**Kick-off: driverless floor scrubber-dryer**

Factories and warehouses, battery plants among them, want their halls washed at night without staff. We'll sell them a driverless floor scrubber-dryer that scrubs, dries and returns to its dock alone. Plan for 300 a year.

**Work**
- Scrub a path at least 600 mm wide, at 1 m/s or more, with at least 200 N of brush load, whether the bristles are new or worn.
- Carry 90 L of clean water. Hold what comes back; reckon that a tenth is lost to floor and air.
- Run 3.5 h on a charge at an average 1,150 W.

**Places**
- Pass a 1,000 mm doorway and under conveyors at 1,250 mm. Turn round in a 1.5 m aisle.
- Climb 1:12 ramps, full or empty, with scrubbing off.
- Weigh no more than 400 kg full, for platform lifts.
- Expect wet floors, alkaline detergent and conductive carbon dust. Exhaust air needs H13 filtration.

**Dock (exists, can't change)**
- It charges 25.6 V batteries through two sprung contacts on the centreline, 788 and 822 mm above the floor. Each needs a 63 x 18 mm landing with round ends.
- It fills through a 108 x 63 mm opening, centred 731 mm up.
- Its drain tray lies 270 to 290 mm up and 40 to 130 mm left of centre, and reaches 110 mm in behind the robot's front face. It has no pump.

**People**
- Stop for people and on touch, at performance level d.
- Site staff must clean both tanks, change brushes and take the squeegee off with no tool but a key.

We have fabrication, machining, painting and assembly in house. Regular suppliers cover castings, forgings, extrusions, springs, rubber, moulded and formed plastics, electronics and drives.

# The design

## What the ramp asks

I aim for 245 kg dry, so 335 kg full. On 1:12 that needs 335 x 9.81 x 0.083 = 273 N, plus about 66 N to roll: 339 N, or 17 N·m at each of two 200 mm drive wheels. The chosen gearmotors give 28 N·m rated and 70 peak, at 115 rpm, which is 1.2 m/s. Their brakes hold 1.3 x 25 = 32 N·m each, against 14.

The foot of the ramp is the hard case. The nose castor's wheel runs 358 mm ahead of the axle, so it rises 30 mm. A rigid castor would lift the drive wheels. Mine slides 36 mm on a sprung plunger, with the last 3 mm in a buffer. Its spring gives 7.75 N/mm and 285 N of preload, so 516 N there. With the centre of mass about 20 mm behind the axle (an estimate), the empty machine keeps (2,403 x 273 − 516 x 651) / 293 = 1,090 N on its drive tyres. It needs 248 N, a friction of 0.23.

## Layout, weighed at the limits

| Choice | Taken | Alternative | Why it loses |
|---|---|---|---|
| Steering | Two driven wheels near the middle | Steered front wheel, rear axle 200 mm from the tail | The nose corner swings 0.81 m, so it needs a 1.6 m aisle |
| Scrubbing | Three 250 mm discs in a V, 363 mm deep | Two 310 mm discs for a 600 mm path | Staggered, they are 436 mm deep. Behind the nose castor they reach under the drive gearmotors, 60 mm up, and can't lift |
| Tanks | Dirty above clean | Clean above dirty | The clean tank's top would stand above the dock's 731 mm opening |
| Brush load | Deck weight plus a spring | Rod fixed to the deck | Wear and floor waves would change the load |

The clean tank ends 618 mm up and fills by gravity. The dirty tank's floor is 626 mm up and drains by gravity into the tray.

## Keeping brushes and blades on the floor

The outer discs stand at ±230 mm, so the path is 710 mm; each overlaps the middle disc by 20 mm. The deck hangs on four parallel links. Motors, plate, brushes, hubs and bracket weigh about 22 kg, or 216 N.

The lift rod's pin runs in a 30 mm slot in a cup, against a 2.4 N/mm spring. At work the rod runs on 20 mm after the bristles touch, which adds 60 N. Where the floor dips 20 mm, 12 N of that remains: 228 N in all. The 80 mm stroke covers 45 mm of lift, 15 mm of wear and these 20 mm.

Each disc carries 92 N. With friction 0.4 at a 106 mm mean radius that takes 3.9 N·m, against 5.7 rated.

The squeegee uses the same actuator and cup. Its rear blade is 890 mm wide, 90 mm past the path on each side, and it swings ±15° to follow turns. Small castors hold the beam so that the blades bend 2 mm. Knobs clamp it in slots open to the rear, so a snagged squeegee pulls out.

## Frame and wheels

A 6.35 mm steel base plate carries drives, battery and the lifts' links; the lifts' actuators hang from the upper frame. Four 30 x 30 x 2 posts carry three decks. The upper two are aluminium: at 6.35 mm that is 17 kg/m² instead of 50.

With the nose castor unloaded, a drive wheel takes about 1,530 N, 40 mm outside its mount. The mount's plate, at the pilot hole and without its flanges, sees 1,530 x 40 / 670 = 91 MPa. The wheel runs on its own two 6005 bearings, so the gearbox shaft carries torque only. The outer bearing takes 1,530 x 32 / 18 = 2,720 N; rated at 11.2 kN, it lasts some 70 million turns, or 44,000 km.

The fan can pull 15 kPa on the dirty tank. Two cross baffles split its roof into spans of 190 mm or less, and ribs stiffen the end walls.

## Pieces at 300 a year

| Family | Material | Process, and what it asks |
|---|---|---|
| Base, brackets, lower decks | S235 | Laser, bend, weld, powder coat; flat blanks in few thicknesses |
| Posts, rails | S235 tube and angle | Sawn square |
| Upper deck, top plate, console | 5052 aluminium | Laser; the console is also bent |
| Tanks, lid, basket | 304 | 1.52 mm sheet (lid 3.42), bent and TIG-welded; resists detergent |
| Squeegee beam, walls, straps | 304 | Laser; the curved strips are rolled |
| Large covers | ABS, 3 mm | Pressure-formed, routed, painted; needs draft and wide creases. Injection tools for panels this size don't suit 300 sets |
| Lamps, bezels, dock block | PC, ABS | Injection moulded; small enough for simple tools |
| Hubs, housings, cups | 6061 | Turned, then drilled or milled |
| Axles, nose plunger | C45, 100Cr6 | Turned; the plunger is hardened and ground for its ball bushes |
| Blades | Natural rubber | Cut from sheet |

Battery, gearmotors, actuators, fan, filter, pumps, valves, castors, scanners and the safety relay are bought.

## Power, signals and water

The 25.6 V, 160 Ah battery lies low behind the axle, on rails that lift it 5 mm clear of the tyre tops. Its plus passes a 125 A fuse and a contactor. A stop opens the contactor and drops the drivers' enable inputs, which closes the brakes. Motor power runs low; signals climb through bushed holes in the decks to the control board under the roof. Slack at the deck, squeegee and doors takes up their motion.

A 32 mm stretch hose joins squeegee and dirty tank. The fill funnel is closed except at its front, and the clean tank's vent ends above the opening's sill, so an overfill runs out of the body.

## Building and servicing it

Base, castors and wheels come first, with the deck and squeegee lift brought in from below and pinned. Then follow the motor drivers, upper frame, actuators, battery, lower covers, clean tank, upper deck, dirty tank, control electronics and upper covers. The squeegee beam and brushes go on last.

The roof lid lifts off over the dirty tank's four-knob lid. Locked hatches lead to 100 mm ports in the clean tank. The battery slides out to the right, once that side's covers are off.

## Check against the brief

- **Path, speed, brush load:** met: 710 mm against 600, 1.2 m/s against 1, and 228 N at the worst dip (224 N with worn bristles) against 200.
- **Clean water:** met, but only with the tank brim-full: 612 x 667 x 222 mm is 90.6 L. About 3 L of it lie below the outlet and can't be pumped.
- **Recovered water:** met on the level: 88 L up to the suction pipe's lip, against 81. The dock's drain leaves about 4 L below its valve's bore, so after a docking 83.6 L fit. With tank and lip 15 mm lower, 562 x 667 x 15 mm = 5.6 L would be missing, and only 78 L would fit. Up a 1:12 ramp it is missed: the pipe's mouth lies 170 mm behind the tank's middle, so the water rises 14 mm there. That takes 5.3 L, and what exceeds 78 L runs back down the suction hose. The tank must grow, or the hose needs a valve. The tank ends 901 mm up, clear of the top plate at 912 mm. A full cycle and the float's shut-off level are to be tested.
- **3.5 h:** to be tested. 4,096 Wh / 1,150 W = 3.56 h, with no reserve. Aged to 80% of its capacity, the battery gives 2.85 h: it must be larger, unless the buyer wants 3.5 h from a new one only.
- **Doorway, height, aisle:** met: 905 mm with the squeegee swung against 1,000, 1,115 mm against 1,250, and a 1.33 m turning circle against 1.5 m.
- **Ramp:** met on torque, full and empty; grip on wet paint is to be tested. So is backing at the foot: the nose castor then swings forward to 396 mm ahead of the axle and rises 33 mm, just as far as the plunger slides before its buffer. With 3 mm less, the buffer would take load off the drive wheels. At full stroke the plunger's screw stays 4.5 mm below the laser slot's floor.
- **Mass:** not shown yet: 335 kg full against 400, but the 245 kg dry is an aim. The pieces' masses must be added up.
- **Dock:** contacts, opening and spout match its positions; docking is to be tested.
- **Exhaust:** an H13 cartridge is fitted; its seal is to be tested.
- **Water, detergent, dust:** missed as drawn. Mesh and vent slots let carbon dust in to the bare control board, which needs a sealed case. Brush hubs, spring cups, the drive wheels' bearing housings and the nose plunger's guide are bare 6061, which alkaline detergent attacks; they must become stainless steel.
- **Performance level d:** missed as drawn, and to be assessed. The relay is rated for it, but the scanner looks out about 304 mm up, over a person lying down. The pressure edges at 66 to 80 mm stand out 24 mm, too little to stop in from 1.2 m/s, and the rear has sonar only. Safety scanners must also look out low at nose and tail, and the tail needs a pressure edge too, as the robot backs out of its dock. Their places and heights and the scanners' range are to be worked out, and the relay needs inputs for all three.
- **Work without tools:** met for the dirty tank and the squeegee: two knobs free its beam, and a thumbscrew clip its suction hose, where a worm-drive clip would need a screwdriver. Reaching the middle brush is to be tried. The clean tank's rear corners lie 430 mm behind its 100 mm ports, past a baffle: a brush's reach must be worked out, or the ports enlarged. The filter and the blades themselves need a hex key.

The mid deck is cut out under the tank. At 4.76 mm it might yield locally near 780 N of its 880 N load, so it is 6.35 mm thick: 780 x (6.35 / 4.76)² = 1,390 N, for about 4 kg more. A load test must confirm it, and show that the upper deck doesn't sag onto the clean tank: it lies only 1.6 mm above it, and the ends of its screws 1 mm.

Weak spots still open: one fan screw is tight for a hand. Four water-circuit plugs on the control board are alike and told apart by labels only, as are the pairs for the lifts and the level probes. Before release that screw must move within reach, and the plugs must be coded so that none fits another's socket.

The model below still lacks the low scanners, the tail edge and the relay's inputs for them. They hold up its release even for trials.

design.py (build123d, millimetres) builds the pieces and their assembly, and ends with product, the parts list, where each made piece names the folder of its shop programs. Its other words: bodies: what moves as one, the first standing still; joins: how the copies of a body hold; joints: a tree, each at 0 in the pose drawn; stops: copies that meet at the end of a range; loops: pins that close a linkage; followers: pushed along until they touch; rolls: how it runs on the floor; springs: their two ends; cables: drawn only; order: each copy with the way it comes from, and how far; show: about six seconds of the product at work; along: threaded on before the wire is fixed; carries: the load of its use; yearly: how many are made in a year; spec: the ratings, loads, sizes and flows of such a product; drives: what moves each axis; tools: tool points with their payload. Part 1 of 6:

FILE: design.py
"""Driverless floor scrubber-dryer: two drive wheels, three disc brushes, a trailing squeegee, two tanks.

x points forward, y to the robot's left, z up from the floor."""

import math
from functools import cache

from build123d import *


# Body
WALL = 3  # formed ABS
SEAM = 1.5
GLUE = 0.15  # bond line on the covers
SIDE_X, SIDE_Y = 298, 424
FRONT_X, FRONT_Y = 463, 259
NOSE_X, NOSE_Y = 469, 253
REAR_X, REAR_Y = -465, 238
BELT_Z, SHOULDER_Z, ROOF_Z = 357, 939, 1070
SKIRT_Z, TAIL_Z = 49, 165
HEM_H, HEM_IN = 14, 5
WAIST_IN, WAIST_Z = 16, (230, 264, 316, 346)
WAIST_TAPER_X = -160
TRIM_R = 3.5  # the router's corner radius
REACH = 1500

# Roof
ROOF_FRONT_X, ROOF_REAR_X, ROOF_Y = 294, -300, 302
BAND_DEPTH, BAND_Z, BAND_Y = 10, (970, 1028, 1043), (331, 327)
BAND_TIPS = ((391, 301), (-395, 288))
LID_X, LID_Y, LID_CORNER = (-282, 25), 374, 10
LID_GRIP_X, LID_GRIP_DEPTH = (-198, -49), 9
BROW = [(26.5, 130), (175, 266), (294, 266), (369, 244), (406, 184)]
BROW_SCREWS = [(398, 178), (200, 254)]
LIDAR_X, LIDAR_D, LIDAR_TOP = 105, 46, 1115
PLINTH, PLINTH_H, PLINTH_SLOPE = 126, 10, 0.9
BADGE_X, BADGE = 228, (44, 110, 3)
CONSOLE_OUTLINE, CONSOLE_WING, CONSOLE_WING_ALONG = [(236, -99), (294, 96)], 26, (29, 203)
CONSOLE_SCREWS = [(278, 86), (224, -88)]
HOOD = [(68, 940), (47, 965), (-47, 965), (-68, 940), (-47, 916), (47, 916)]

# Sides
HATCH_X, HATCH_Z, HATCH, HATCH_CORNER, HATCH_GAP = 87, 624, 290, 34, 2.5
DISH, DISH_CORNER, DISH_DEPTH, DISH_SLOPE = 141, 12, 19, 2.35
HATCH_LOCK_X, HATCH_HINGES_Z = -42, (564, 684)
HINGE_L, HINGE_D, HINGE_HOLES = 44, 5, [(25, 15), (25, -15)]
SCOOP = [(114, 916), (-207, 916), (-276, 847), (-276, 526)]
SCOOP_DEPTH, SCOOP_BEVEL = 11, 12
VENT_SLOT, VENT_RIM = (84, 7), (90, 14.6, 2.6, 1.5)  # the rim's length, width, land and thickness
WHEEL_NOTCH_X = (-185, -69)
DOOR_X, DOOR_STEP_X, DOOR_TOP_Z, DOOR_GAP = 152, 178, 300, 2.5
DOOR_HINGES_Z = (112, 198)
LOCK_D, DOOR_LOCK = 19, (165, 148)
SONAR_EYE, SONAR_PITCH = 20, 26
SONAR_Z, SONAR_SKIRT, SONAR_DOOR_X, SONAR_CORNER, SONAR_NOSE_Y, SONAR_TAIL = 128, (-113, 167), 219, 55, 208, (188, 224)

# Front
RECESS_DEPTH, RECESS_X, RECESS_Z, RECESS_SIDE_Z, RECESS_FLOOR_Z = 21, 316, (409, 879), (578, 706), (433, 860)
PANEL = [(81, 857), (251, 857), (350, 736), (350, 550), (251, 439)]
PANEL_SCREWS_Y, PANEL_SCREWS_Z, WING_SCREWS = 235, (449, 845), (125, (556, 727))
WING_GRIP_U, WING_GRIP_Z, WING_GRIP_DEPTH = (76, 96), (601, 683), 4
MESH_Y, MESH_PITCH, MESH_D = (75, 236), 7, 2.5
DOCK_Y, DOCK_Z, DOCK_CORNER = 80, (671, 857), 32
FILL, FILL_Z, FILL_WINDOW_R = (108, 63), 731, 8
FILL_WINDOW = [(s * (FILL[0] / 2 + 2), FILL_Z + t * (FILL[1] / 2 + 2)) for s, t in ((-1, -1), (1, -1), (1, 1), (-1, 1))]
DOCK_SCREWS = [(y, z) for y in (71, -71) for z in (715, 840)]
CONTACT, CONTACTS_Z = (63, 18), (788, 822)
BROW_EYE, BROW_EYE_Z = (84, 14), 874
RECORDER, RECORDER_D = (108, 914), 14
BEACON, BEACON_Z = (36, 17), 375
SLOT_X, SLOT_Z, SLOT_NOTCH = 340, (264, 312), ((174, 150), 331)
NOSE_HALF = (110, 145)
SHELF_VENT, SHELF_VENT_X, SHELF_VENTS_Y = (70, 16), 397, (75, 222)
GRIP_Z, GRIP_Y, GRIP_DEPTH = (111, 183), 114, 5
SCANNER_X, SCANNER_D, SCANNER_Z = 388, 50, (297, 311, 340)  # its tip, the top of its window and the foot of its body
SPOUT = (385, 85)
FRONT_LAMP = [(2, 936), (231, 936), (231, 882), (24, 710), (3, 710), (176, 892), (176, 908), (24, 921)]
LAMP_H, LAMP_WALL, LAMP_SLOPE = 6, 2, 0.55

# Rear
TAIL_SCOOP, TAIL_SCOOP_Z, TAIL_SCOOP_DEPTH, TAIL_SCOOP_BEVEL = (186, 50), (652, 880), 14, 11
CHANNEL = [(161.5, 325.5), (208, 372), (208, 728), (234, 752), (260, 728), (260, 372), (166, 278)]
CHANNEL_END = [(50, 278), (36, 292), (36, 312), (50, 325.5)]
CHANNEL_DEPTH, CHANNEL_SLOPE = (41, 33), (0.33, 0.42)
SERVICE_Y, SERVICE_Z, SERVICE_CORNER = 122, 525, 43
SERVICE_SCREWS = [(75, 513), (112, 190)]
HOSE_D, HOSE_PORT = 38, (68, 302)
REAR_LAMP_Z, REAR_LAMP_STEM, REAR_LAMP_ARMS = (780, 798, 896, 908, 924), 27, ((120, 104), (242, 228))
INSERT_D = 5
LAMP_LEADS, EDGE_LEAD, NOSE_LEAD_Y = (207, 926, 18, 911), (228, 73), 70
CAMERA = (25, 90, 25)
SHARP, BLEND_R = 20, 3  # degrees from which a crease is rounded, and the radius in the deep recesses
VALLEY_R = 1.6  # the back of a formed sheet comes out rounded in a crease
ROOF_CREASES, FRONT_CREASES, WAIST_CREASES, REAR_CREASES = (5, 2), (5.5, 2), (5.8, 1.3), (5.7, 2.4)  # over a ridge and in a valley

# Sheet and plate
THICK, PLATE, SHEET, LINK_T, LID_T, CONSOLE_T = 6.35, 4.76, 1.52, 7.94, 3.42, 3.04
BEND_R = {THICK: 8, PLATE: 6, CONSOLE_T: 4, SHEET: 2}
CLEAR = {2.5: 2.9, 3: 3.4, 4: 4.5, 5: 5.5, 6: 6.6, 8: 9}
ACCESS_D = 11
MOULDED = 2.5  # wall of the mouldings

# Frame
BASE_Z, WAIST_TOP, MID_Z, UPPER_Z, TOP_Z = 174, 301, 387, 620, 912
FLOOR_Z, MID_TOP, UPPER_TOP, TOP_TOP = BASE_Z + THICK, MID_Z + THICK, UPPER_Z + THICK, TOP_Z + THICK
PLATE_IN, BASE_NOSE_X = 16, 459
POST_X, POST_Y, TUBE, TUBE_WALL, TUBE_R, ANGLE_T = 270, 375, 30, 2, 3, 5
POST_PLATE, POST_SCREWS = (80, 38), 28
SHELF_SCREWS_X = (-190, 0, 190)
WAIST_Y, BATTERY_GAP = (342, 400), (-208, 45)
SIDE_BEAM = [(-290, 10), (-185, 22), (-80, 60), (136, 60), (290, 10)]  # its depth along x
RAIL, RAIL_L, NOSE_PLATE = 25, 680, (200, 64)
COVER_BRACKET, BRACKET_SCREW, BRACKET_SLOT, PEG = (36, 36, 30), 24, 10, (4, 12)  # foot, width and leg
LEDGE_T, LEDGE_SINK, LEDGE_X, LEDGE_Y = 4, 9, (-296, 290), (245, 296)
BOW_X, BOW_FOOT, LEDGE_SCREWS_X = (-215, 225), 34, (-180, -20)
TAB, TAB_SCREW = (44, 20, 4), 10
SLOT_FLANGE, SLOT_SCREW_X, SLOT_SCREWS_Y, SLOT_Y = 25, 324, (110, 320), 354
RISERS, RISER_D, BUSH_D = [(-385, -130), (385, 145)], 50, 30

# Drive
AXLE_X, WHEEL_R, WHEEL_W, TRACK = 28, 100, 50, 750
MOUNT_Y, MOUNT_W, MOUNT_LEG, MOUNT_DROP = 335, 160, 45, 62
GEAR_PILOT, GEAR_SCREWS, GEAR_SHAFT, GEAR_L, KEY, KEY_DEPTH = 60, 70, 16, 190, 5, 2.3
BEARING, BEARINGS_Z, SEAL_Z = (25, 47, 12), (2, 20), 34  # 6005
HOUSING_D, HOUSING_FLANGE, HOUSING_SHOULDER, CLIP_GROOVE, CLIP_GROOVE_Z = 116, 10, 41, 23.9, (0.5, 1.8)
HOUSING_SEAT, AXLE_SEAT = BEARING[1] - 0.02, BEARING[0] + 0.01  # N7 and k5
HUB_Z, HUB_T, HUB_SPIGOT, WHEEL_PCD = 52, 8, 30, 56
CASTOR_X, CASTOR_Y, CASTOR_D, CASTOR_H, CASTOR_TRAIL, CASTOR_SCREWS = -235, 240, 75, 100, 30, (61.5, 51.5)
CASTOR_BRACKET_X, CASTOR_BRACKET_W, CASTOR_BRACKET_HOLES = (-280, -176), 100, [(-189, 132), (-262, 132)]
WELD_NUT_HOLE = 10.5  # DIN 929 M8
SMALL_D, SMALL_H, SMALL_TRAIL, TWIN_TRAIL = 50, 70, 22, 19
NOSE_CASTOR_X = 405
PLUNGER_D, PLUNGER_FIT, PLUNGER_TRAVEL, PLUNGER_THREAD, NOSE_STEM = 20, 0.03, 36, 19, 20
SEAT_D, SEAT_TOP, BUFFER, BALL_BUSH = 56, SMALL_H + PLATE, (21, 40, 12), (32, 42)  # the bush is an LM20UU
GUIDE_Z, GUIDE_D, GUIDE_SHOULDER, GUIDE_FLANGE, GUIDE_PCD = (120, 214), 42, 26, 10, 68
NOSE_SPRING = {"wire": 5, "outer": 54, "active_coils": 6, "free_length": 126, "fitted_length": round(BASE_Z - GUIDE_FLANGE - SEAT_TOP, 2)}

# Brush deck
BRUSHES, BRUSH_D, BRISTLE_H, BRUSH_H = [(247, 230), (134, 0), (247, -230)], 250, 28, 44
DECK_Z, DECK_LOBE, DECK_LIFT, BRISTLE_WEAR = 61, 100, 45, 15
BRUSH_PILOT, BRUSH_SHAFT, BRUSH_SCREWS, BRUSH_MOTOR = 50, 14, 80, (90, 170)
HUB_PILOT, HUB_FLANGE, HUB_PCD, MAGNET = 40, 12, 84, (12, 4)
PILOT_L, PILOT_LAND, PILOT_TIP, DRIVE_PIN_OUT, DRIVE_HOLE = 14, 2, 28, 7, 10  # the pilot's cone leads the pins
GROOVE_R, GROOVE_LIP, GROOVE_DEPTH, WATER_D = (66, 84), 4, 8, 10
NOZZLE_R, NOZZLES_AT = 74, (270, 180, 90)

# Lifts
BRACKET_Y, LUG_H, LINK_PITCH, PIVOT_Z = 85, 18, 35, 118
DECK_LINK, SQUEEGEE_LINK, SHOULDER_L, BUSH_L = 200, 140, 10, 9.5
LIFT_X, LIFT_TOP_Z = POST_X - TUBE / 2 - LUG_H, MID_Z - TUBE / 2
PIN_D, PIN_GROOVE, EYE_W, ROD_D, ROD_L, CASE_L = 8, (7, 1.1), 28, 20, 140, 140
CUP_PITCH, CUP_TRAVEL, CUP_END, CUP_BORE = 70, 30, 8, ROD_D + 0.1
DECK_PRESS, SQUEEGEE_PRESS = 20, 15  # at work a rod runs on this far after its load has met the floor: the spring takes it up, and the load can sink as far
CUP_SPRING = {"wire": 1.8, "outer": 19, "active_coils": 7.5, "free_length": 59, "fitted_length": CUP_PITCH - 2 * CUP_END}

# Squeegee
SQUEEGEE_LIFT, BLADE_H, STRAP_H, CHANNEL_H = 60, 49, 40, 37
BLADE_FLEX = 2  # the tail castors are set this far above the blades' edges, so that these bend on the floor
REAR_ARC, FRONT_ARC = (315, 761), (468, 880)  # centre and radius of the faces that the blades lie on
REAR_BLADE, FRONT_BLADE = (3, 35.8), (3, 29)  # thickness, half angle
CLAMP_ANGLES, CLAMP_SCREWS_AT, CLAMP_H, CLAMP_T, CLAMP_SEAT = (27.2, 31.8), (28.4, 30.6), 43, 14, 6
STRAP_SCREWS_AT = (-26, -13, 0, 13, 26)
ROLLER, ROLLER_D, ROLLER_H, ROLLER_ROUND, ROLLER_BORE = (-335, 412.5), 70, 22, 7, 8.1
TAIL_CASTOR, TAIL_STEM, ARM_SCREWS, ARM_TOP, ARM_W = (-436, 343), 30, (-353, 8), 151, 32  # the stems pass under the hem
KNOBS, SUCTION_X = (-421.5, 110), -429
SWING_X, SWING, SWING_D, STOP_R, STOP_PIN = -272, 15, 20, 45, (12, 13)

# Tanks and pipes
TANK_Y, TANK_EAR, TANK_SCREW_Y, TANK_SCREWS_X, BAFFLE_X = 335, 23, 347, (-150, 60), 30
BAFFLE_WINDOW, BAFFLE_PITCH, PORT, PORT_D = 170, 210, (150, 133), 100
LOW_BAFFLE_X, RIB_Y, RIB_DEPTH = -160, 112, 30  # they brace the dirty tank against the fan's 15 kPa
CLEAN_X, CLEAN_H, DIRTY_X, DIRTY_H = (-285, 330), 225, (-350, 215), 275
PIPE_D, SMALL_PIPE_D, PIPE_WALL, STUB_L, PIPE_BEND = 32, 25, 1.5, 45, 50
STANDPIPE_X, OUTFALL, DRAIN_H, OUTLET_H, OUTLET_D, OUTLET_L = -320, (-238, 253), 23, 14, 12, 25
HOSE_CUFF_L, HOSE_CUFF_GRIP = 45, 30
MANHOLE_X, MANHOLE_Y, MANHOLE_R, LID_LAP, LID_R = (-232, -32), 160, 20, (32, 15), 25
BASKET = (120, 140, 100)
GASKET_W, GASKET_T, LID_GAP, BOSS_D, BOSS_THREAD = 12, 6, 4, 12, 10.5
LID_KNOBS, LID_KNOBS_Y, LID_HANDLE = 22, (95, 70), (8, 110, 45, 16)  # the front knobs stand closer, so that the lid fits one way only
FILL_X, FILL_PIPE_Z, FUNNEL_X, FUNNEL_Y, FUNNEL_Z, MOUTH_GASKET_W = 285, 674, (368, 435), 68, (650, 775), 8
FUNNEL_SCREWS, DOSING_HOLE, VENT, VENT_L = (352, 28), (-30, 760), (236, -35), 110
FLOAT, PROBES = (120, -175), [(238, 150), (120, 190)]
FILL_GROMMET, FLOAT_GROMMET, PROBE_GROMMET, DOSING_GROMMET = (40, PIPE_D), (60, 52), (16, 10), (10, 6)  # the hole, and what it grips
GROMMET_H, GROMMET_SQUEEZE = 2.5, 0.15
FAN, FILTER, CAN, DOSER, VALVE_X = (292, 250), (305, -150), (275, -275), (380, -241), 285
EXHAUST, EXHAUST_HOLE, EXHAUST_END, SILENCER_LOW = (364, 282), (360, 284), (200, 305), 20
STRAINER, PUMP, SOLENOID = (380, 215), (378, -118), (378, -228)
FEED_HOLE, NOSE_LEAD = (352, -305), (415, 110)

# Electrics
BATTERY_X, BATTERY, BATTERY_SCREWS, BATTERY_THREAD, SOCKET_Y, SOCKET_H = -85, (190, 670, 150), (55, 275), 12, -175, 125
BATTERY_Z = FLOOR_Z + RAIL
BOX_X, BOX_Y, BOX = -285, 205, (140, 180, 105)
DRIVERS_Y, DRIVER, DRIVER_SCREWS = (270, 236, 202, 168, -270), (104, 28, 70), 118
CONVERTER_Y, CONTACTOR, FUSE = -232, (-312, -175), (-263, -175)
FUSE_PANEL_X, FUSE_PANEL_Y, FUSE_PANEL_H, FUSES_Z = -398, (-98, 112), 113, 452
FUSE_BOX_Y, FUSE_BOX, ISOLATOR_Y, ISOLATOR = 38, (140, 90, 38), -66, (60, 60, 30)
RELAY_AT, RELAY = (250, 180), (110, 75, 45)
BOARD_X, BOARD, BOARD_CORNER, BOARD_SCREWS, BOARD_T, STANDOFF_H = 290, (110, 150), 3, (100, 140), 1.6, 10
FRONT_PLUGS = [(45, 49 - 14 * k) for k in range(8)]  # deck lift, pump, water valve, safety relay's inputs, beacon, drain valve, clean probe, doser
REAR_PLUGS = [(-45, 15 * k - 53) for k in range(8)]  # squeegee lift, safety relay's outputs, start, key, encoder, sonars, rear lamps, CAN
END_PLUGS = [(-26, -66), (-4, -66), (30, -66), (30, 66), (-26, 66)]  # supply, bus, right lamp, left lamp, dirty probe
STAND_Y, STAND_TOP, LIDAR_SCREWS = 105, 1036, 40


# ---------------------------------------------------------------- shapes that many pieces share
FRONT = Plane.YZ
REAR = Plane((0, 0, 0), (0, -1, 0), (-1, 0, 0))
RIGHT = Plane.XZ
TOP = Plane.XY


def upright(at, out):
    """The plane of a wall through the point at, with z up and its normal along out."""
    return Plane((*at, 0), Vector(0, 0, 1).cross(Vector(out)), out)


def about_x(half):
    """An outline in plan, from its left half."""
    return [*half, *((x, -y) for x, y in reversed(half))]


def about_z(half):
    """An outline seen from the front or rear, from one half."""
    return [*half, *((-y, z) for y, z in reversed(half))]


def octagon(w, h, corner, at=(0, 0)):
    half = [(w / 2 - corner, -h / 2), (w / 2, corner - h / 2), (w / 2, h / 2 - corner), (w / 2 - corner, h / 2)]
    return [(at[0] + u, at[1] + v) for u, v in about_z(half)]


def corners(u0, v0, u1, v1):
    return [(u0, v0), (u1, v0), (u1, v1), (u0, v1)]


def spread(outline, by):
    """The outline grown by that much, with mitred corners."""
    points = [Vector(p) for p in outline]
    turn = math.copysign(1, sum(a.cross(b).Z for a, b in zip(points, points[1:] + points[:1])))
    normals = [(b - a).normalized().cross(Vector(0, 0, turn)) for a, b in zip(points, points[1:] + points[:1])]
    grown = [p + (m + n) * (by / (1 + m.dot(n))) for p, m, n in zip(points, normals[-1:] + normals, normals)]
    return [(p.X, p.Y) for p in grown]


def sewn(loops):
    solid = Solid(Shell([Face(Wire.make_polygon(loop)) for loop in loops]))
    return solid if solid.volume > 0 else Solid(solid.wrapped.Reversed())


def tiered(plane, outline, tiers, grow=0):
    """A faceted body over an outline: tiers are (height, how far the outline is spread there). grow moves every face outward."""
    section = spread([(tiers[0][0], -REACH), *tiers, (tiers[-1][0], -REACH)], grow)[1:-1]
    rings = [[plane.from_local_coords((u, v, h)) for u, v in spread(outline, by)] for h, by in section]
    sides = [[a[k - 1], a[k], b[k], b[k - 1]] for a, b in zip(rings, rings[1:]) for k in range(len(outline))]
    return sewn([rings[0], rings[-1], *sides])


def faceted(facets, inside, grow=0):
    """The convex body round the point inside, bounded by planes through three corners each. grow moves every face outward."""
    planes = [(Vector(n) * s, REACH) for n in ((1, 0, 0), (0, 1, 0), (0, 0, 1)) for s in (1, -1)]
    for a, b, c in ([Vector(p) for p in facet] for facet in facets):
        n = (b - a).cross(c - a).normalized()
        n = -n if n.dot(Vector(inside) - a) > 0 else n
        if all((n - m).length > 1e-6 or d == REACH for m, d in planes):
            planes.append((n, n.dot(a) + grow))
    loops = []
    for n, d in planes:
        loop = [Plane(n * d, z_dir=n).from_local_coords(p) for p in corners(-4 * REACH, -4 * REACH, 4 * REACH, 4 * REACH)]
        for m, e in planes:
            if m is not n:
                ends = [(p, m.dot(p) - e) for p in loop]
                loop = [q for (a, s), (b, t) in zip(ends, ends[1:] + ends[:1]) for q in [a] * (s <= 1e-7) + ([a + (b - a) * (s / (s - t))] if min(s, t) < -1e-7 and max(s, t) > 1e-7 else [])]
        loops += [loop] * (len(loop) > 2)
    return sewn(loops)


def both_sides(facets):
    return [*facets, *([(x, -y, z) for x, y, z in facet] for facet in facets)]


def level(z):
    return [(0, 0, z), (1, 0, z), (0, 1, z)]


def slab(x0, x1, y0, y1, z0, z1):
    return Solid.make_box(x1 - x0, y1 - y0, z1 - z0, Plane((x0, y0, z0)))


def rounded(outline, r=TRIM_R):
    face = Face(Wire.make_polygon(outline))
    face = face if face.normal_at().Z > 0 else Face(Wire.make_polygon(outline[::-1]))
    return face.fillet_2d(r, face.vertices()) if r else face


def window(plane, outline, r=TRIM_R):
    """A router's cut: all that lies over this outline on the plane is removed."""
    return plane * rounded(outline, r)


def trim(plane, outline):
    """A router's cut round an outline."""
    return plane * (Face.make_rect(2 * REACH, 2 * REACH) - rounded(outline)).face()


def hole(plane, at, d):
    return plane * Face(Wire.make_circle(d / 2, Plane((*at, 0))))


def oval(plane, at, length, width, angle=0):
    with BuildSketch(mode=Mode.PRIVATE) as sketch:
        SlotOverall(length, width)
    return plane * (Location((*at, 0), angle) * sketch.face())


def largest(shape):
    return shape.solids().sort_by(SortBy.VOLUME)[-1]


def creases_of(solid, convex):
    """The convex or the hollow edges at which the surface turns by more than SHARP, each with its two normals."""
    sides = {}
    for face in solid.faces():
        for edge in face.edges():
            sides.setdefault(edge, []).append(face)
    for edge, (a, b) in sides.items():
        m, n, middle = a.normal_at(), b.normal_at(), edge @ 0.5
        if SHARP < m.get_angle(n) < 150 and 3 < edge.length < REACH and max(abs(middle.X), abs(middle.Y)) < 500 and middle.Z < 1100:
            if a.is_inside(middle - (n - m * m.dot(n)).normalized() * 0.05, 0.01) == convex:
                yield edge, m, n


def broken(solid, radius, convex=True, over=0):
    """The body with its convex or its hollow creases chamfered, as deep as a round of that radius would go, and so far over their ends."""
    strips = []
    for edge, m, n in creases_of(solid, convex):
        half = math.radians(m.get_angle(n)) / 2
        depth = min(radius * (1 / math.cos(half) - 1), 2.5)
        wide, across = depth / math.tan(half) + 0.3, Plane(edge @ 0.5, edge % 0.5, (m + n) * (1 if convex else -1))
        strips += [across * slab(-edge.length / 2 - over, edge.length / 2 + over, -wide, wide, -depth, 0.3)] * (depth > 0.17)
    return largest(solid.cut(*strips) if convex else solid.fuse(*strips)) if strips else solid


def blended(solid, inset, ridge, convex=True, over=0):
    """A recess's cutter with its edges rounded, or a body with its hollow creases filled; on the inner skin they are broken."""
    solid = largest(solid)
    return broken(solid, ridge, convex, over) if inset else solid.fillet(BLEND_R, [edge for edge, _, _ in creases_of(solid, convex)])


def trimmed(form, cuts, blank, valley=VALLEY_R):
    """A pressure-formed cover: the wall between the form's skin and the same skin one wall further in, less the router's cuts."""
    with BuildPart() as cover:
        add(form(0) & blank)
        add(broken(largest(form(WALL)), valley), mode=Mode.SUBTRACT)
        for cut in cuts:
            extrude(cut, amount=REACH, mode=Mode.SUBTRACT)
    return largest(cover.part)


def other_hand(piece):
    with BuildPart() as twin:
        add(piece.mirror(Plane.XZ))
    return twin.part


# ---------------------------------------------------------------- covers
PLAN = about_x([(FRONT_X, FRONT_Y), (SIDE_X, SIDE_Y), (-SIDE_X, SIDE_Y), (REAR_X, REAR_Y)])
NOSE_PLAN = about_x([(NOSE_X, NOSE_Y), *PLAN[1:4]])
FRONT_CORNER = upright((SIDE_X, -SIDE_Y), (1, -1, 0))
CORNER_L = math.dist((SIDE_X, SIDE_Y), (NOSE_X, NOSE_Y))
FLANK = RIGHT.offset(SIDE_Y)
FACE = FRONT.offset(FRONT_X)
BACK = REAR.offset(-REAR_X)
RISE = ROOF_Z - SHOULDER_Z
CONSOLE = Plane(((REAR_X + ROOF_REAR_X) / 2, 0, SHOULDER_Z + RISE / 2), (0, -1, 0), (-RISE, 0, ROOF_REAR_X - REAR_X))
BROW_SLOPE = Plane((FRONT_X, 0, SHOULDER_Z), (0, 1, 0), (RISE, 0, FRONT_X - ROOF_FRONT_X))
LID = octagon(LID_X[1] - LID_X[0], 2 * LID_Y, LID_CORNER, (sum(LID_X) / 2, 0))
SERVICE = about_z([(SERVICE_Y, 100), (SERVICE_Y, SERVICE_Z - SERVICE_CORNER), (SERVICE_Y - SERVICE_CORNER, SERVICE_Z)])
HATCH_HINGE_X = HATCH_X + (HATCH + HATCH_GAP) / 2
VENT_IN = 0.375 * SCOOP_BEVEL  # each vent lies in the middle of its scoop's bevel
SIDE_VENT = ((SCOOP[1][0] + SCOOP[2][0]) / 2 + VENT_IN, (SCOOP[1][1] + SCOOP[2][1]) / 2 - VENT_IN)
TAIL_VENT = (0, TAIL_SCOOP_Z[1] - TAIL_SCOOP_BEVEL / 2)


def up_brow(x):
    """How far up the front slope the plan's x lies."""
    return (FRONT_X - x) * math.hypot(1, RISE / (FRONT_X - ROOF_FRONT_X))


@cache
def roof_hull(inset):
    front, rear = (ROOF_FRONT_X, ROOF_Y, ROOF_Z), (ROOF_REAR_X, ROOF_Y, ROOF_Z)
    a, b, c, d = [(*p, SHOULDER_Z) for p in PLAN[:4]]
    facets = [[a, (FRONT_X, 0, SHOULDER_Z), front], [a, b, front], [b, c, front], [c, d, rear], [d, (REAR_X, 0, SHOULDER_Z), rear]]
    return faceted([*both_sides(facets), level(ROOF_Z), level(SHOULDER_Z - 80)], (0, 0, 1000), -inset)


@cache
def roof_form(inset):
    """The roof with the band that is sunk along each side."""
    low, mid, high = BAND_Z
    ends = [[(x, BAND_Y[1], high), (x, BAND_Y[0], mid), (*tip, low)] for x, tip in zip((ROOF_FRONT_X, ROOF_REAR_X), BAND_TIPS)]
    core = faceted([*both_sides([*ends, [*ends[0][:2], ends[1][0]]]), level(SHOULDER_Z)], (0, 0, 1000), -inset)
    sill = slab(-REACH, REACH, -REACH, REACH, 0, low - inset)
    sunk = blended(slab(-600, 600, 0, 600, 0, 1200) - sill - core - roof_hull(inset + BAND_DEPTH), inset, ROOF_CREASES[0])
    return roof_hull(inset) - sunk - sunk.mirror(RIGHT)


def roof_cuts():
    deep, console = TOP.offset(900), CONSOLE.offset(-20)
    return [
        window(deep, spread(about_x(BROW), SEAM)),
        window(deep, spread(LID, SEAM)),
        window(deep, about_x([(-322, 258), (-443, 208)]), 10),
        window(deep, corners(FRONT_X - 28, -CAMERA[1] / 2 - 1, FRONT_X + 10, CAMERA[1] / 2 + 1)),
        *(hole(console, (s * u, v), INSERT_D) for u, v in CONSOLE_SCREWS for s in (1, -1)),
    ]


ROOF_BLANK = slab(-600, 600, -600, 600, SHOULDER_Z, 1200)


def make_roof():
    return trimmed(roof_form, roof_cuts(), ROOF_BLANK, ROOF_CREASES[1])


def roof_lid_cuts():
    x0, x1 = LID_GRIP_X
    grip = [(x0 - 5, LID_Y + 5), (x0 + LID_GRIP_DEPTH, LID_Y - LID_GRIP_DEPTH), (x1 - LID_GRIP_DEPTH, LID_Y - LID_GRIP_DEPTH), (x1 + 5, LID_Y + 5)]
    return [trim(TOP.offset(900), LID), *(window(TOP.offset(900), [(x, s * y) for x, y in [*grip, (x1 + 5, LID_Y + 15), (x0 - 5, LID_Y + 15)]]) for s in (1, -1))]


def make_roof_lid():
    return trimmed(roof_form, roof_lid_cuts(), ROOF_BLANK)


@cache
def brow_form(inset):
    with BuildPart() as brow:
        add(roof_hull(inset))
        add(tiered(TOP, octagon(PLINTH, PLINTH, 30, (LIDAR_X, 0)), [(ROOF_Z - 20, (20 + PLINTH_H) * PLINTH_SLOPE), (ROOF_Z + PLINTH_H, 0)], -inset))
        add(tiered(TOP, octagon(*BADGE[:2], 8, (BADGE_X, 0)), [(ROOF_Z - BADGE[2], 0), (ROOF_Z + 7, 15)], inset), mode=Mode.SUBTRACT)
    return brow.part


def brow_cuts():
    deep = TOP.offset(900)
    (x0, y0), (x1, y1) = BROW_SCREWS
    return [
        trim(deep, about_x(BROW)),
        hole(deep, (LIDAR_X, 0), LIDAR_D + 2),
        *(hole(deep, (x1, s * y1), 4.5) for s in (1, -1)),
        *(hole(BROW_SLOPE.offset(-20), (s * y0, up_brow(x0)), 4.5) for s in (1, -1)),
    ]


def make_brow_cover():
    return trimmed(brow_form, brow_cuts(), ROOF_BLANK)


def scoop(plane, mouth, floor, grow):
    """A recess whose floor rises to the wall along the line from mouth[0] to mouth[-1]; floor gives the deep corners between."""
    mouth, floor = [plane.from_local_coords(p) for p in mouth], [plane.from_local_coords(p) for p in floor]
    facets = [[mouth[0], mouth[-1], floor[0]], [mouth[0], mouth[1], floor[0]], [mouth[1], mouth[2], floor[0]], [mouth[2], mouth[3], floor[1]]]
    lid = [p + plane.z_dir * 30 for p in mouth[:3]]
    return faceted([*facets, lid], sum(mouth[1:], mouth[0]) / 4, grow)


@cache
def side_form(inset):
    (_, _), (x1, z1), (x2, z2), (_, _) = SCOOP
    floor = [(x1 + SCOOP_BEVEL / 2, z1 - SCOOP_BEVEL, -SCOOP_DEPTH), (x2 + SCOOP_BEVEL, z2 - SCOOP_BEVEL / 2, -SCOOP_DEPTH)]
    return slab(-500, 500, inset - SIDE_Y, inset - 300, 200, 1100) - scoop(FLANK, SCOOP, floor, inset)


def hinge_notch(plane, u, z):
    """Room for a hinge's knuckle in both edges of a seam."""
    return window(plane, corners(u - 4.5, z - HINGE_L / 2 - 2, u + 4.5, z + HINGE_L / 2 + 2))


def hatch_notches():
    return [hinge_notch(FLANK.offset(-40), HATCH_HINGE_X, z) for z in HATCH_HINGES_Z]


def side_cuts():
    deep = FLANK.offset(-40)
    return [
        window(deep, spread(octagon(HATCH, HATCH, HATCH_CORNER, (HATCH_X, HATCH_Z)), HATCH_GAP)),
        oval(deep, SIDE_VENT, *VENT_SLOT, 45),
        *hatch_notches(),
    ]


SIDE_BLANK = slab(-SIDE_X, SIDE_X, -500, -380, BELT_Z + SEAM / 2, SHOULDER_Z - SEAM)


def make_right_side_panel():
    return trimmed(side_form, side_cuts(), SIDE_BLANK)


def make_left_side_panel():
    return other_hand(make_right_side_panel())


@cache
def hatch_form(inset):
    dish = tiered(FLANK, octagon(DISH, DISH, DISH_CORNER, (HATCH_X, HATCH_Z)), [(-DISH_DEPTH, 0), (2, (DISH_DEPTH + 2) * DISH_SLOPE)], inset)
    return slab(-500, 500, inset - SIDE_Y, inset - 300, 200, 1100) - dish


def hatch_cuts():
    deep = FLANK.offset(-40)
    screws = [hole(deep, (HATCH_HINGE_X - u, z + v), CLEAR[2.5]) for z in HATCH_HINGES_Z for u, v in HINGE_HOLES]
    return [trim(deep, octagon(HATCH, HATCH, HATCH_CORNER, (HATCH_X, HATCH_Z))), hole(deep, (HATCH_LOCK_X, HATCH_Z), LOCK_D + 0.5), *hatch_notches(), *screws]


def make_hatch():
    return trimmed(hatch_form, hatch_cuts(), SIDE_BLANK)


@cache
def skirt_form(inset):
    x0, x1 = WHEEL_NOTCH_X
    outline = [(-400, TAIL_Z + HEM_H), (x0, TAIL_Z + HEM_H), (x1, SKIRT_Z + HEM_H), (300, SKIRT_Z + HEM_H), (300, 450), (-400, 450)]
    z0, z1, z2, z3 = WAIST_Z
    out, floor = -SIDE_Y, WAIST_IN - SIDE_Y
    groove = [[(0, out, z0), (1, out, z0), (0, floor, z1)], [(0, floor, z1), (1, floor, z1), (0, floor, z2)], [(0, floor, z2), (1, floor, z2), (0, out, z3)],
              [(-SIDE_X, out, z0), (-SIDE_X, out, z3), (WAIST_TAPER_X, floor, z1)]]
    return tiered(FLANK, outline, [(-60, 4 * HEM_H), (-4 * HEM_IN, 4 * HEM_H), (0, 0)], -inset) - faceted(groove, (0, out, 290), inset)


def door_seam(by):
    """The seam between skirt and door, from the bottom up, moved forward by that much."""
    step = DOOR_STEP_X - DOOR_X
    return [(DOOR_X + by, 0), (DOOR_X + by, DOOR_TOP_Z - step - by * 0.4), (DOOR_STEP_X + by * 0.4, DOOR_TOP_Z - by)]


def sonar_holes(plane, at):
    return [hole(plane, (at[0], at[1] + s * SONAR_PITCH / 2), SONAR_EYE) for s in (1, -1)]


def skirt_cuts():
    deep, drop = FLANK.offset(-40), HEM_H * math.tan(math.pi / 8)
    x0, x1 = WHEEL_NOTCH_X
    seam = door_seam(-DOOR_GAP / 2)
    top = BELT_Z - SEAM / 2
    outline = [(-SIDE_X, TAIL_Z), (x0 - drop, TAIL_Z), (x1 - drop, SKIRT_Z), (seam[0][0], SKIRT_Z), *seam[1:], (seam[2][0], top), (-SIDE_X, top)]
    return [trim(deep, outline), *(hinge_notch(deep, DOOR_X, z) for z in DOOR_HINGES_Z), *sonar_holes(deep, SONAR_SKIRT)]


SKIRT_BLANK = slab(-350, SIDE_X, -500, -380, 0, 400)


def make_right_skirt():
    return trimmed(skirt_form, skirt_cuts(), SKIRT_BLANK)


def make_left_skirt():
    return other_hand(make_right_skirt())


@cache
def front_form(inset):
    (z0, z3), (z1, z2), (f0, f1) = RECESS_Z, RECESS_SIDE_Z, RECESS_FLOOR_Z
    floor_x, edge_y = FRONT_X - RECESS_DEPTH, SIDE_X + SIDE_Y - RECESS_X
    floor_y = FRONT_Y - RECESS_DEPTH * math.tan(math.pi / 8) + BLEND_R
    bevels = [[(FRONT_X, FRONT_Y, z), other, (floor_x, floor_y, f)] for z, f, side in ((z0, f0, z1), (z3, f1, z2)) for other in ((FRONT_X, 0, z), (RECESS_X, edge_y, side))]
    cone = faceted([*both_sides(bevels), [(RECESS_X, 0, 0), (RECESS_X, 1, 0), (RECESS_X, 0, 1)]], (400, 0, 650), inset)
    with BuildPart() as front:
        add(tiered(TOP, PLAN, [(250, 0), (1050, 0)], -inset))
        add(cone - tiered(TOP, PLAN, [(250, 0), (1050, 0)], -inset - RECESS_DEPTH), mode=Mode.SUBTRACT)
        add(tiered(FACE, about_z([(52, 850), (52, 876), (42, 891)]), [(-7, 0), (3, 16)], inset), mode=Mode.SUBTRACT)
    with BuildPart() as frame:
        add(blended(front.part, inset, FRONT_CREASES[0], convex=False))
        for s in (1, -1):  # a finger gets behind the front panel here
            grip = corners(-s * WING_GRIP_U[0], WING_GRIP_Z[0], -s * WING_GRIP_U[1], WING_GRIP_Z[1])
            add(tiered(wing_plane(s, RECESS_DEPTH), grip, [(-WING_GRIP_DEPTH, 0), (1, 1.5 * (WING_GRIP_DEPTH + 1))], inset), mode=Mode.SUBTRACT)
    return frame.part


def wing_plane(side, depth):
    """The plane of a front corner, that deep under the skin; u runs from the side's edge toward the front on the right, and back on the left."""
    return upright((SIDE_X, side * SIDE_Y), (1, side, 0)).offset(-depth)


WING_U = math.dist((SIDE_X, SIDE_Y), (FRONT_X, FRONT_Y)) - RECESS_DEPTH * math.tan(math.pi / 8) - WING_SCREWS[0]


def front_cuts():
    deep = FRONT.offset(290)
    return [
        window(deep, corners(-215, 465, 215, 655), 15),  # to the pump and strainer
        window(deep, corners(-226, 668, -86, 842), 15),  # to the dust filter
        window(deep, FILL_WINDOW, FILL_WINDOW_R),
        window(deep, corners(-34, CONTACTS_Z[0] - 10, 34, CONTACTS_Z[1] + 10), 8),
        window(deep, corners(-CAMERA[1] / 2 - 1, SHOULDER_Z - 15, CAMERA[1] / 2 + 1, SHOULDER_Z + 10)),
        oval(deep, (0, BROW_EYE_Z), *BROW_EYE),
        hole(deep, RECORDER, RECORDER_D + 0.5),
        *(hole(deep, at, 3.2) for at in DOCK_SCREWS),
        window(deep, corners(-BEACON[0] / 2, BEACON_Z - BEACON[1] / 2, BEACON[0] / 2, BEACON_Z + BEACON[1] / 2)),
        *(hole(deep, (s * PANEL_SCREWS_Y, z), INSERT_D) for s in (1, -1) for z in PANEL_SCREWS_Z),
        *(hole(wing_plane(s, 40), (-s * WING_U, z), INSERT_D) for s in (1, -1) for z in WING_SCREWS[1]),
        *(hole(wing_plane(s, 20), (-s * LAMP_LEADS[0], LAMP_LEADS[1]), 6) for s in (1, -1)),
    ]


FRONT_BLANK = slab(SIDE_X + SEAM / 2, 600, -500, 500, BELT_Z + SEAM / 2, SHOULDER_Z - SEAM)


def mesh_holes():
    """Three staggered rows in the recess's upper bevel, on both sides of the camera's slot; they air the body."""
    top, floor = RECESS_Z[1], RECESS_FLOOR_Z[1]
    bevel = Plane((FRONT_X - RECESS_DEPTH / 2, 0, (top + floor) / 2), (0, 1, 0), (top - floor, 0, -RECESS_DEPTH)).offset(-2 * WALL)
    return [hole(bevel, (s * (y + abs(row) * MESH_PITCH / 2), row * (MESH_PITCH - 1)), MESH_D) for s in (1, -1) for row in (-1, 0, 1) for y in range(*MESH_Y, MESH_PITCH)]


def make_front_frame():
    with BuildPart() as frame:
        add(trimmed(front_form, front_cuts(), FRONT_BLANK, FRONT_CREASES[1]))
        extrude(mesh_holes(), amount=3 * WALL, mode=Mode.SUBTRACT)
    return frame.part


@cache
def front_panel_form(inset):
    return tiered(TOP, PLAN, [(250, 0), (1050, 0)], WALL - RECESS_DEPTH - inset)


def front_panel_cuts():
    deep, low = FRONT.offset(290), DOCK_Z[0] - SEAM
    notch = [(DOCK_Y + SEAM - DOCK_CORNER, low), (DOCK_Y + SEAM, low + DOCK_CORNER)]
    return [
        trim(deep, about_z([*notch, *PANEL])),
        *(hole(deep, (s * PANEL_SCREWS_Y, z), 4.5) for s in (1, -1) for z in PANEL_SCREWS_Z),
        *(hole(wing_plane(s, 40), (-s * WING_U, z), 4.5) for s in (1, -1) for z in WING_SCREWS[1]),
    ]


def make_front_panel():
    return trimmed(front_panel_form, front_panel_cuts(), FRONT_BLANK)


@cache
def nose_form(inset):
    """The lower front: hem, wall and waist."""
    z0, z1 = WAIST_Z[:2]
    return tiered(TOP, NOSE_PLAN, [(SKIRT_Z - 3 * HEM_H, -4 * HEM_IN), (SKIRT_Z + HEM_H, 0), (z0, 0), (z1, -WAIST_IN), (400, -WAIST_IN)], -inset)


@cache
def door_form(inset):
    z0, z1 = GRIP_Z
    return nose_form(inset) - tiered(FRONT.offset(NOSE_X), corners(-GRIP_Y - 4, z0 + 4, -80, z1 - 4), [(-GRIP_DEPTH, 0), (1, 12)], inset)


def on_door(x, y, z):
    """Where a point of the right door lies, seen square to its corner."""
    return tuple(FRONT_CORNER.to_local_coords(Vector(x, y, z)))[:2]


def door_cuts():
    corner, flank, face = FRONT_CORNER.offset(-200), FLANK.offset(-20), FRONT.offset(NOSE_X - 20)
    (x0, _), (_, z1), (x2, z2) = door_seam(DOOR_GAP / 2 + WALL)
    (low, high), waist = WAIST_Z[:2], WAIST_IN - SIDE_Y
    edge, slot_y = -NOSE_HALF[0] - SEAM - WALL, SLOT_X - SIDE_X - SIDE_Y + WAIST_IN * math.sqrt(2)
    hem = SKIRT_Z + HEM_H
    outline = [(x0, 2 * HEM_IN - SIDE_Y, hem - 2 * HEM_H), (x0, -SIDE_Y, hem), (x0, -SIDE_Y, low), (x0, waist, high), (x0, waist, z1), (x2 + 6, waist, z2 + 6), (SLOT_X, slot_y, z2 + 6), (SLOT_X, slot_y, high),
               (NOSE_X - WAIST_IN, edge + NOSE_HALF[0] - NOSE_HALF[1], high), (NOSE_X, edge, low), (NOSE_X, edge, hem), (NOSE_X - 2 * HEM_IN, edge, hem - 2 * HEM_H)]
    return [
        trim(corner, [on_door(*p) for p in outline]),
        *(hinge_notch(corner, on_door(DOOR_X + 1, -SIDE_Y, 0)[0], z) for z in DOOR_HINGES_Z),
        *sonar_holes(FRONT_CORNER.offset(-20), (CORNER_L - SONAR_CORNER, SONAR_Z)),
        *sonar_holes(flank, (SONAR_DOOR_X, SONAR_Z)),
        *sonar_holes(face, (-SONAR_NOSE_Y, SONAR_Z)),
        hole(face, (-EDGE_LEAD[0], EDGE_LEAD[1]), 5),
        hole(face, (-DOOR_LOCK[0], DOOR_LOCK[1]), LOCK_D + 0.5),
    ]


DOOR_BLANK = slab(100, 600, -500, -60, SKIRT_Z, DOOR_TOP_Z - DOOR_GAP / 2)


def make_right_door():
    return trimmed(door_form, door_cuts(), DOOR_BLANK)


def make_left_door():
    return other_hand(make_right_door())


def nose_cuts():
    z0, z1 = WAIST_Z[:2]
    return [trim(FRONT.offset(400), about_z([(NOSE_HALF[0], 0), (NOSE_HALF[0], z0), (NOSE_HALF[1], z1), (NOSE_HALF[1], 300)])), hole(FRONT.offset(400), (NOSE_LEAD_Y, EDGE_LEAD[1]), 5)]


NOSE_BLANK = slab(400, 600, -200, 200, SKIRT_Z, WAIST_Z[1])


def make_nose_cover():
    return trimmed(nose_form, nose_cuts(), NOSE_BLANK)


@cache
def waist_form(inset):
    """The roof of the laser slot, raised in the middle for the dock's tray."""
    z2, z3 = WAIST_Z[2:]
    (y0, y1), notch_z = SLOT_NOTCH
    plan = about_x([PLAN[0], (SIDE_X + 3, SIDE_Y - 3), (2 * DOOR_STEP_X - SIDE_X - 3, SIDE_Y + 3)])  # draft along the sides
    slot = about_z([(500, 100), (500, SLOT_Z[1]), (y0, SLOT_Z[1]), (y1, notch_z)])
    body = tiered(TOP, plan, [(250, -WAIST_IN), (z2, -WAIST_IN), (z3, 0), (400, 0)], -inset)
    return body - blended(tiered(FRONT, slot, [(SLOT_X, 0), (SLOT_X + 200, 6)], inset), inset, WAIST_CREASES[0], over=1.5)


def waist_cuts():
    under = Plane((0, 0, 345), (1, 0, 0), (0, 0, -1))
    return [hole(under, (SCANNER_X, 0), SCANNER_D + 4), hole(under, (SPOUT[0], -SPOUT[1]), 30)]


WAIST_BLANK = slab(DOOR_STEP_X + SEAM / 2, 600, -500, 500, DOOR_TOP_Z + DOOR_GAP / 2, BELT_Z - SEAM / 2)


def make_waist_cover():
    return trimmed(waist_form, waist_cuts(), WAIST_BLANK, WAIST_CREASES[1])


@cache
def rear_form(inset):
    """The rear of the body, with its scoop and the two channels; the left one holds the drain hose."""
    (y0, y1), (z0, z1) = TAIL_SCOOP, TAIL_SCOOP_Z
    floor = [(s * (y1 - 4), z1 - TAIL_SCOOP_BEVEL, -TAIL_SCOOP_DEPTH) for s in (1, -1)]
    channels = [(-y, z) for y, z in CHANNEL + CHANNEL_END], CHANNEL + [(SERVICE_Y + 16, CHANNEL[-1][1]), (SERVICE_Y + 16, CHANNEL[0][1])]
    with BuildPart() as rear:
        add(tiered(TOP, PLAN, [(TAIL_Z - 3 * HEM_H, -4 * HEM_IN), (TAIL_Z + HEM_H, 0), (1050, 0)], -inset))
        add(blended(scoop(BACK, about_z([(y0, z0), (y1, z1)]), floor, inset), inset, REAR_CREASES[0]), mode=Mode.SUBTRACT)
        for outline, depth, slope in zip(channels, CHANNEL_DEPTH, CHANNEL_SLOPE):
            add(blended(tiered(BACK, outline, [(-depth, 0), (12, (depth + 12) * slope)], inset), inset, REAR_CREASES[0]), mode=Mode.SUBTRACT)
    return rear.part


def tail_plane(side):
    """The plane of a rear corner; u runs from the rear edge, forward on the right and back on the left."""
    return upright((REAR_X, side * REAR_Y), (REAR_Y - SIDE_Y, side * (-REAR_X - SIDE_X), 0))


def rear_cuts():
    deep = REAR.offset(290)
    return [
        window(deep, spread(SERVICE, SEAM)),
        oval(deep, TAIL_VENT, *VENT_SLOT),
        *(hole(tail_plane(s).offset(-8), (-s * LAMP_LEADS[2], LAMP_LEADS[3]), 6) for s in (1, -1)),
        hole(deep, (-234, 634), INSERT_D),
    ]


REAR_BLANK = slab(-600, -SIDE_X - SEAM / 2, -500, 500, BELT_Z + SEAM / 2, SHOULDER_Z - SEAM)


def make_rear_shell():
    return trimmed(rear_form, rear_cuts(), REAR_BLANK, REAR_CREASES[1])


def rear_corner_cuts(side):
    return sonar_holes(BACK.offset(-20), (-side * SONAR_TAIL[0], SONAR_TAIL[1]))


def rear_corner_blank(side):
    return slab(-600, -SIDE_X - SEAM / 2, *sorted((side * (SERVICE_Y + SEAM), side * 500)), TAIL_Z, BELT_Z - SEAM / 2)


def make_left_rear_corner():
    return trimmed(rear_form, rear_corner_cuts(1), rear_corner_blank(1))


def make_right_rear_corner():
    return trimmed(rear_form, rear_corner_cuts(-1), rear_corner_blank(-1))


def service_cuts():
    deep = REAR.offset(290)
    return [
        trim(deep, SERVICE),
        hole(deep, (-HOSE_PORT[0], HOSE_PORT[1]), HOSE_D + 4),
        *(hole(deep, (s * y, z), 4.5) for y, z in SERVICE_SCREWS for s in (1, -1)),
    ]


SERVICE_BLANK = slab(-600, -400, -200, 200, TAIL_Z, 600)


def make_service_panel():
    return trimmed(rear_form, service_cuts(), SERVICE_BLANK)


# ---------------------------------------------------------------- what sheet and turned pieces share
def facing(at, way):
    """The place at that point whose z points that way."""
    return Plane(at, z_dir=way).location


def mirrored(points):
    return [(x, s * y) for s in (1, -1) for x, y in points]


def square(side, at=(0, 0)):
    return [(at[0] + u * side / 2, at[1] + v * side / 2) for u in (1, -1) for v in (1, -1)]


def round_about(r, angles, at=(0, 0)):
    return [(at[0] + r * math.cos(math.radians(a)), at[1] + r * math.sin(math.radians(a))) for a in angles]


def pierce(points, d):
    """Round holes in the sketch at hand."""
    with Locations(*points):
        Circle(d / 2, mode=Mode.SUBTRACT)


def cut_out(outline, r):
    add(rounded(outline, r), mode=Mode.SUBTRACT)

def drill(plane, points, d, depth=REACH):
    """Round holes in the piece at hand, down from the plane."""
    for point in points:
        extrude(hole(plane, point, d), amount=-depth, mode=Mode.SUBTRACT)


def boss(plane, points, d, height):
    for point in points:
        extrude(hole(plane, point, d), amount=height)


def bent(plane, path, t):
    """The section of a bent sheet: one face follows the path, and the metal lies to its left."""
    points = [Vector(p) for p in path]
    ways = [(b - a).normalized() for a, b in zip(points, points[1:])]
    normals = [Vector(-w.Y, w.X) for w in ways]
    left = [p + (m + n) * (t / (1 + m.dot(n))) for p, m, n in zip(points, normals[:1] + normals, normals + normals[-1:])]
    face = rounded([(p.X, p.Y) for p in points + left[::-1]], 0)
    for a, b, near, far in zip(ways, ways[1:], points[1:], left[1:]):
        outer, inner = (near, far) if a.cross(b).Z > 0 else (far, near)
        for corner, r in ((inner, BEND_R[t]), (outer, BEND_R[t] + t)):
            face = face.fillet_2d(r, [face.vertices().sort_by_distance(corner)[0]])
    return plane * face


def channel(plane, width, height, t):
    return bent(plane, [(-width / 2, height), (-width / 2, 0), (width / 2, 0), (width / 2, height)], t)


def hat(plane, u0, u1, height, foot, t):
    """A bridge that stands on two feet, turned outward."""
    return bent(plane, [(u0 - foot, 0), (u0 + t, 0), (u0 + t, height - t), (u1 - t, height - t), (u1 - t, 0), (u1 + foot, 0)], t)


def section(profile):
    """Half the section of a round piece, from radii and heights."""
    return Plane.XZ * rounded(profile, 0)


def ring(bore, outside, height):
    with BuildPart() as piece:
        revolve(section(corners(bore / 2, 0, outside / 2, height)), Axis.Z)
    return piece.part


STANDING = (Align.CENTER, Align.CENTER, Align.MIN)
UP, DOWN, FORWARD, BACKWARD, LEFTWARD, RIGHTWARD = (0, 0, 1), (0, 0, -1), (1, 0, 0), (-1, 0, 0), (0, 1, 0), (0, -1, 0)


# ---------------------------------------------------------------- standard parts
def hexagon(plane, across, depth, mode=Mode.ADD):
    extrude(plane * rounded(round_about(across / math.sqrt(3), range(0, 360, 60)), 0), amount=depth, mode=mode)


def shank(d, length):
    return [(d / 2, 0), (d / 2, 0.6 - length), (d / 2 - 0.6, -length), (0, -length)]


def make_cap_screw(d, length):
    head, key = {3: (5.5, 2.5), 4: (7, 3), 5: (8.5, 4), 6: (10, 5), 8: (13, 6)}[d]
    with BuildPart() as screw:
        revolve(section([(0, d), (head / 2 - 0.1 * d, d), (head / 2, 0.9 * d), (head / 2, 0), *shank(d, length)]), Axis.Z)
        hexagon(TOP.offset(d), key, -0.55 * d, Mode.SUBTRACT)
    return screw.part


def make_button_screw(d, length):
    head, high, key = {2.5: (4.7, 1.4, 1.5), 4: (7.6, 2.2, 2.5), 5: (9.5, 2.75, 3)}[d]
    with BuildPart() as screw:
        with BuildSketch(Plane.XZ):
            with BuildLine():
                Polyline((head / 2, 0.15 * high), (head / 2, 0), *shank(d, length), (0, high), (0.4 * d, high))
                RadiusArc((0.4 * d, high), (head / 2, 0.15 * high), 0.65 * head)
            make_face()
        revolve(axis=Axis.Z)
        hexagon(TOP.offset(high), key, -0.6 * high, Mode.SUBTRACT)
    return screw.part


def make_countersunk_screw(d, length):
    with BuildPart() as screw:
        revolve(section([(0, 0), (1.12 * d, 0), (d / 2, -0.62 * d), *shank(d, length)[1:]]), Axis.Z)
        hexagon(TOP, 0.625 * d, -0.45 * d, Mode.SUBTRACT)
    return screw.part


def make_tapping_screw():
    with BuildPart() as screw:
        revolve(section([(0, 2.4), (1.8, 2.4), (2.75, 1.4), (2.75, 0), (1.45, 0), (1.45, -7.2), (0.3, -9.5), (0, -9.5)]), Axis.Z)
    return screw.part


def make_shoulder_screw(length):
    with BuildPart() as screw:
        revolve(section([(0, length + 5.5), (6, length + 5.5), (6.5, length + 5), (6.5, length), (4, length), (4, 0), *shank(6, 11)]), Axis.Z)
        hexagon(TOP.offset(length + 5.5), 4, -3.3, Mode.SUBTRACT)
    return screw.part


def make_nut(d, across, height):
    with BuildPart() as nut:
        hexagon(TOP, across, height)
        revolve(section([(d / 2, 0), (across / 2, 0), (0.6 * across, 0.07 * across), (0.6 * across, height - 0.07 * across), (across / 2, height), (d / 2, height)]), Axis.Z, mode=Mode.INTERSECT)
    return nut.part


def make_dome_nut():
    with BuildPart() as nut:
        hexagon(TOP, 10, 4.8)
        boss(TOP, [(0, 0)], 9.5, 7.25)
        with Locations((0, 0, 7.25)):
            Sphere(4.75)
        drill(TOP.offset(7.2), [(0, 0)], 6)
    return nut.part


def make_weld_nut():
    with BuildPart() as nut:
        add(make_nut(8, 14, 6.5))
        revolve(section(corners(4, -0.8, WELD_NUT_HOLE / 2 - 0.05, 0)), Axis.Z)
    return nut.part


def make_dowel(d, length):
    with BuildPart() as dowel:
        Cylinder(d / 2, length, align=STANDING)
        chamfer(dowel.edges().filter_by(GeomType.CIRCLE), 0.5)
    return dowel.part


def make_flanged_bush(bore, outside, flange, thickness, length):
    with BuildPart() as bush:
        revolve(section([(bore / 2 + 0.025, thickness), (flange / 2, thickness), (flange / 2, 0), (outside / 2, 0), (outside / 2, thickness - length), (bore / 2 + 0.025, thickness - length)]), Axis.Z)
    return bush.part


def make_circlip(groove, outside, thickness, gap):
    with BuildPart() as clip:
        with BuildSketch():
            Circle(outside / 2)
            Circle(groove / 2, mode=Mode.SUBTRACT)
            Rectangle(gap, outside, align=(Align.CENTER, Align.MAX), mode=Mode.SUBTRACT)
        extrude(amount=thickness)
    return clip.part


def make_shaft_seal():
    with BuildPart() as seal:
        revolve(section([(23.5, 0), (23.5, 7), (16, 7), (16, 4), (15, 2), (16.5, 0.5), (18, 0.5), (18, 5.5), (22, 5.5), (22, 0)]), Axis.Z)
    return seal.part


def make_spring(spring):
    return ring(spring["outer"] - 2 * spring["wire"], spring["outer"], spring["fitted_length"])
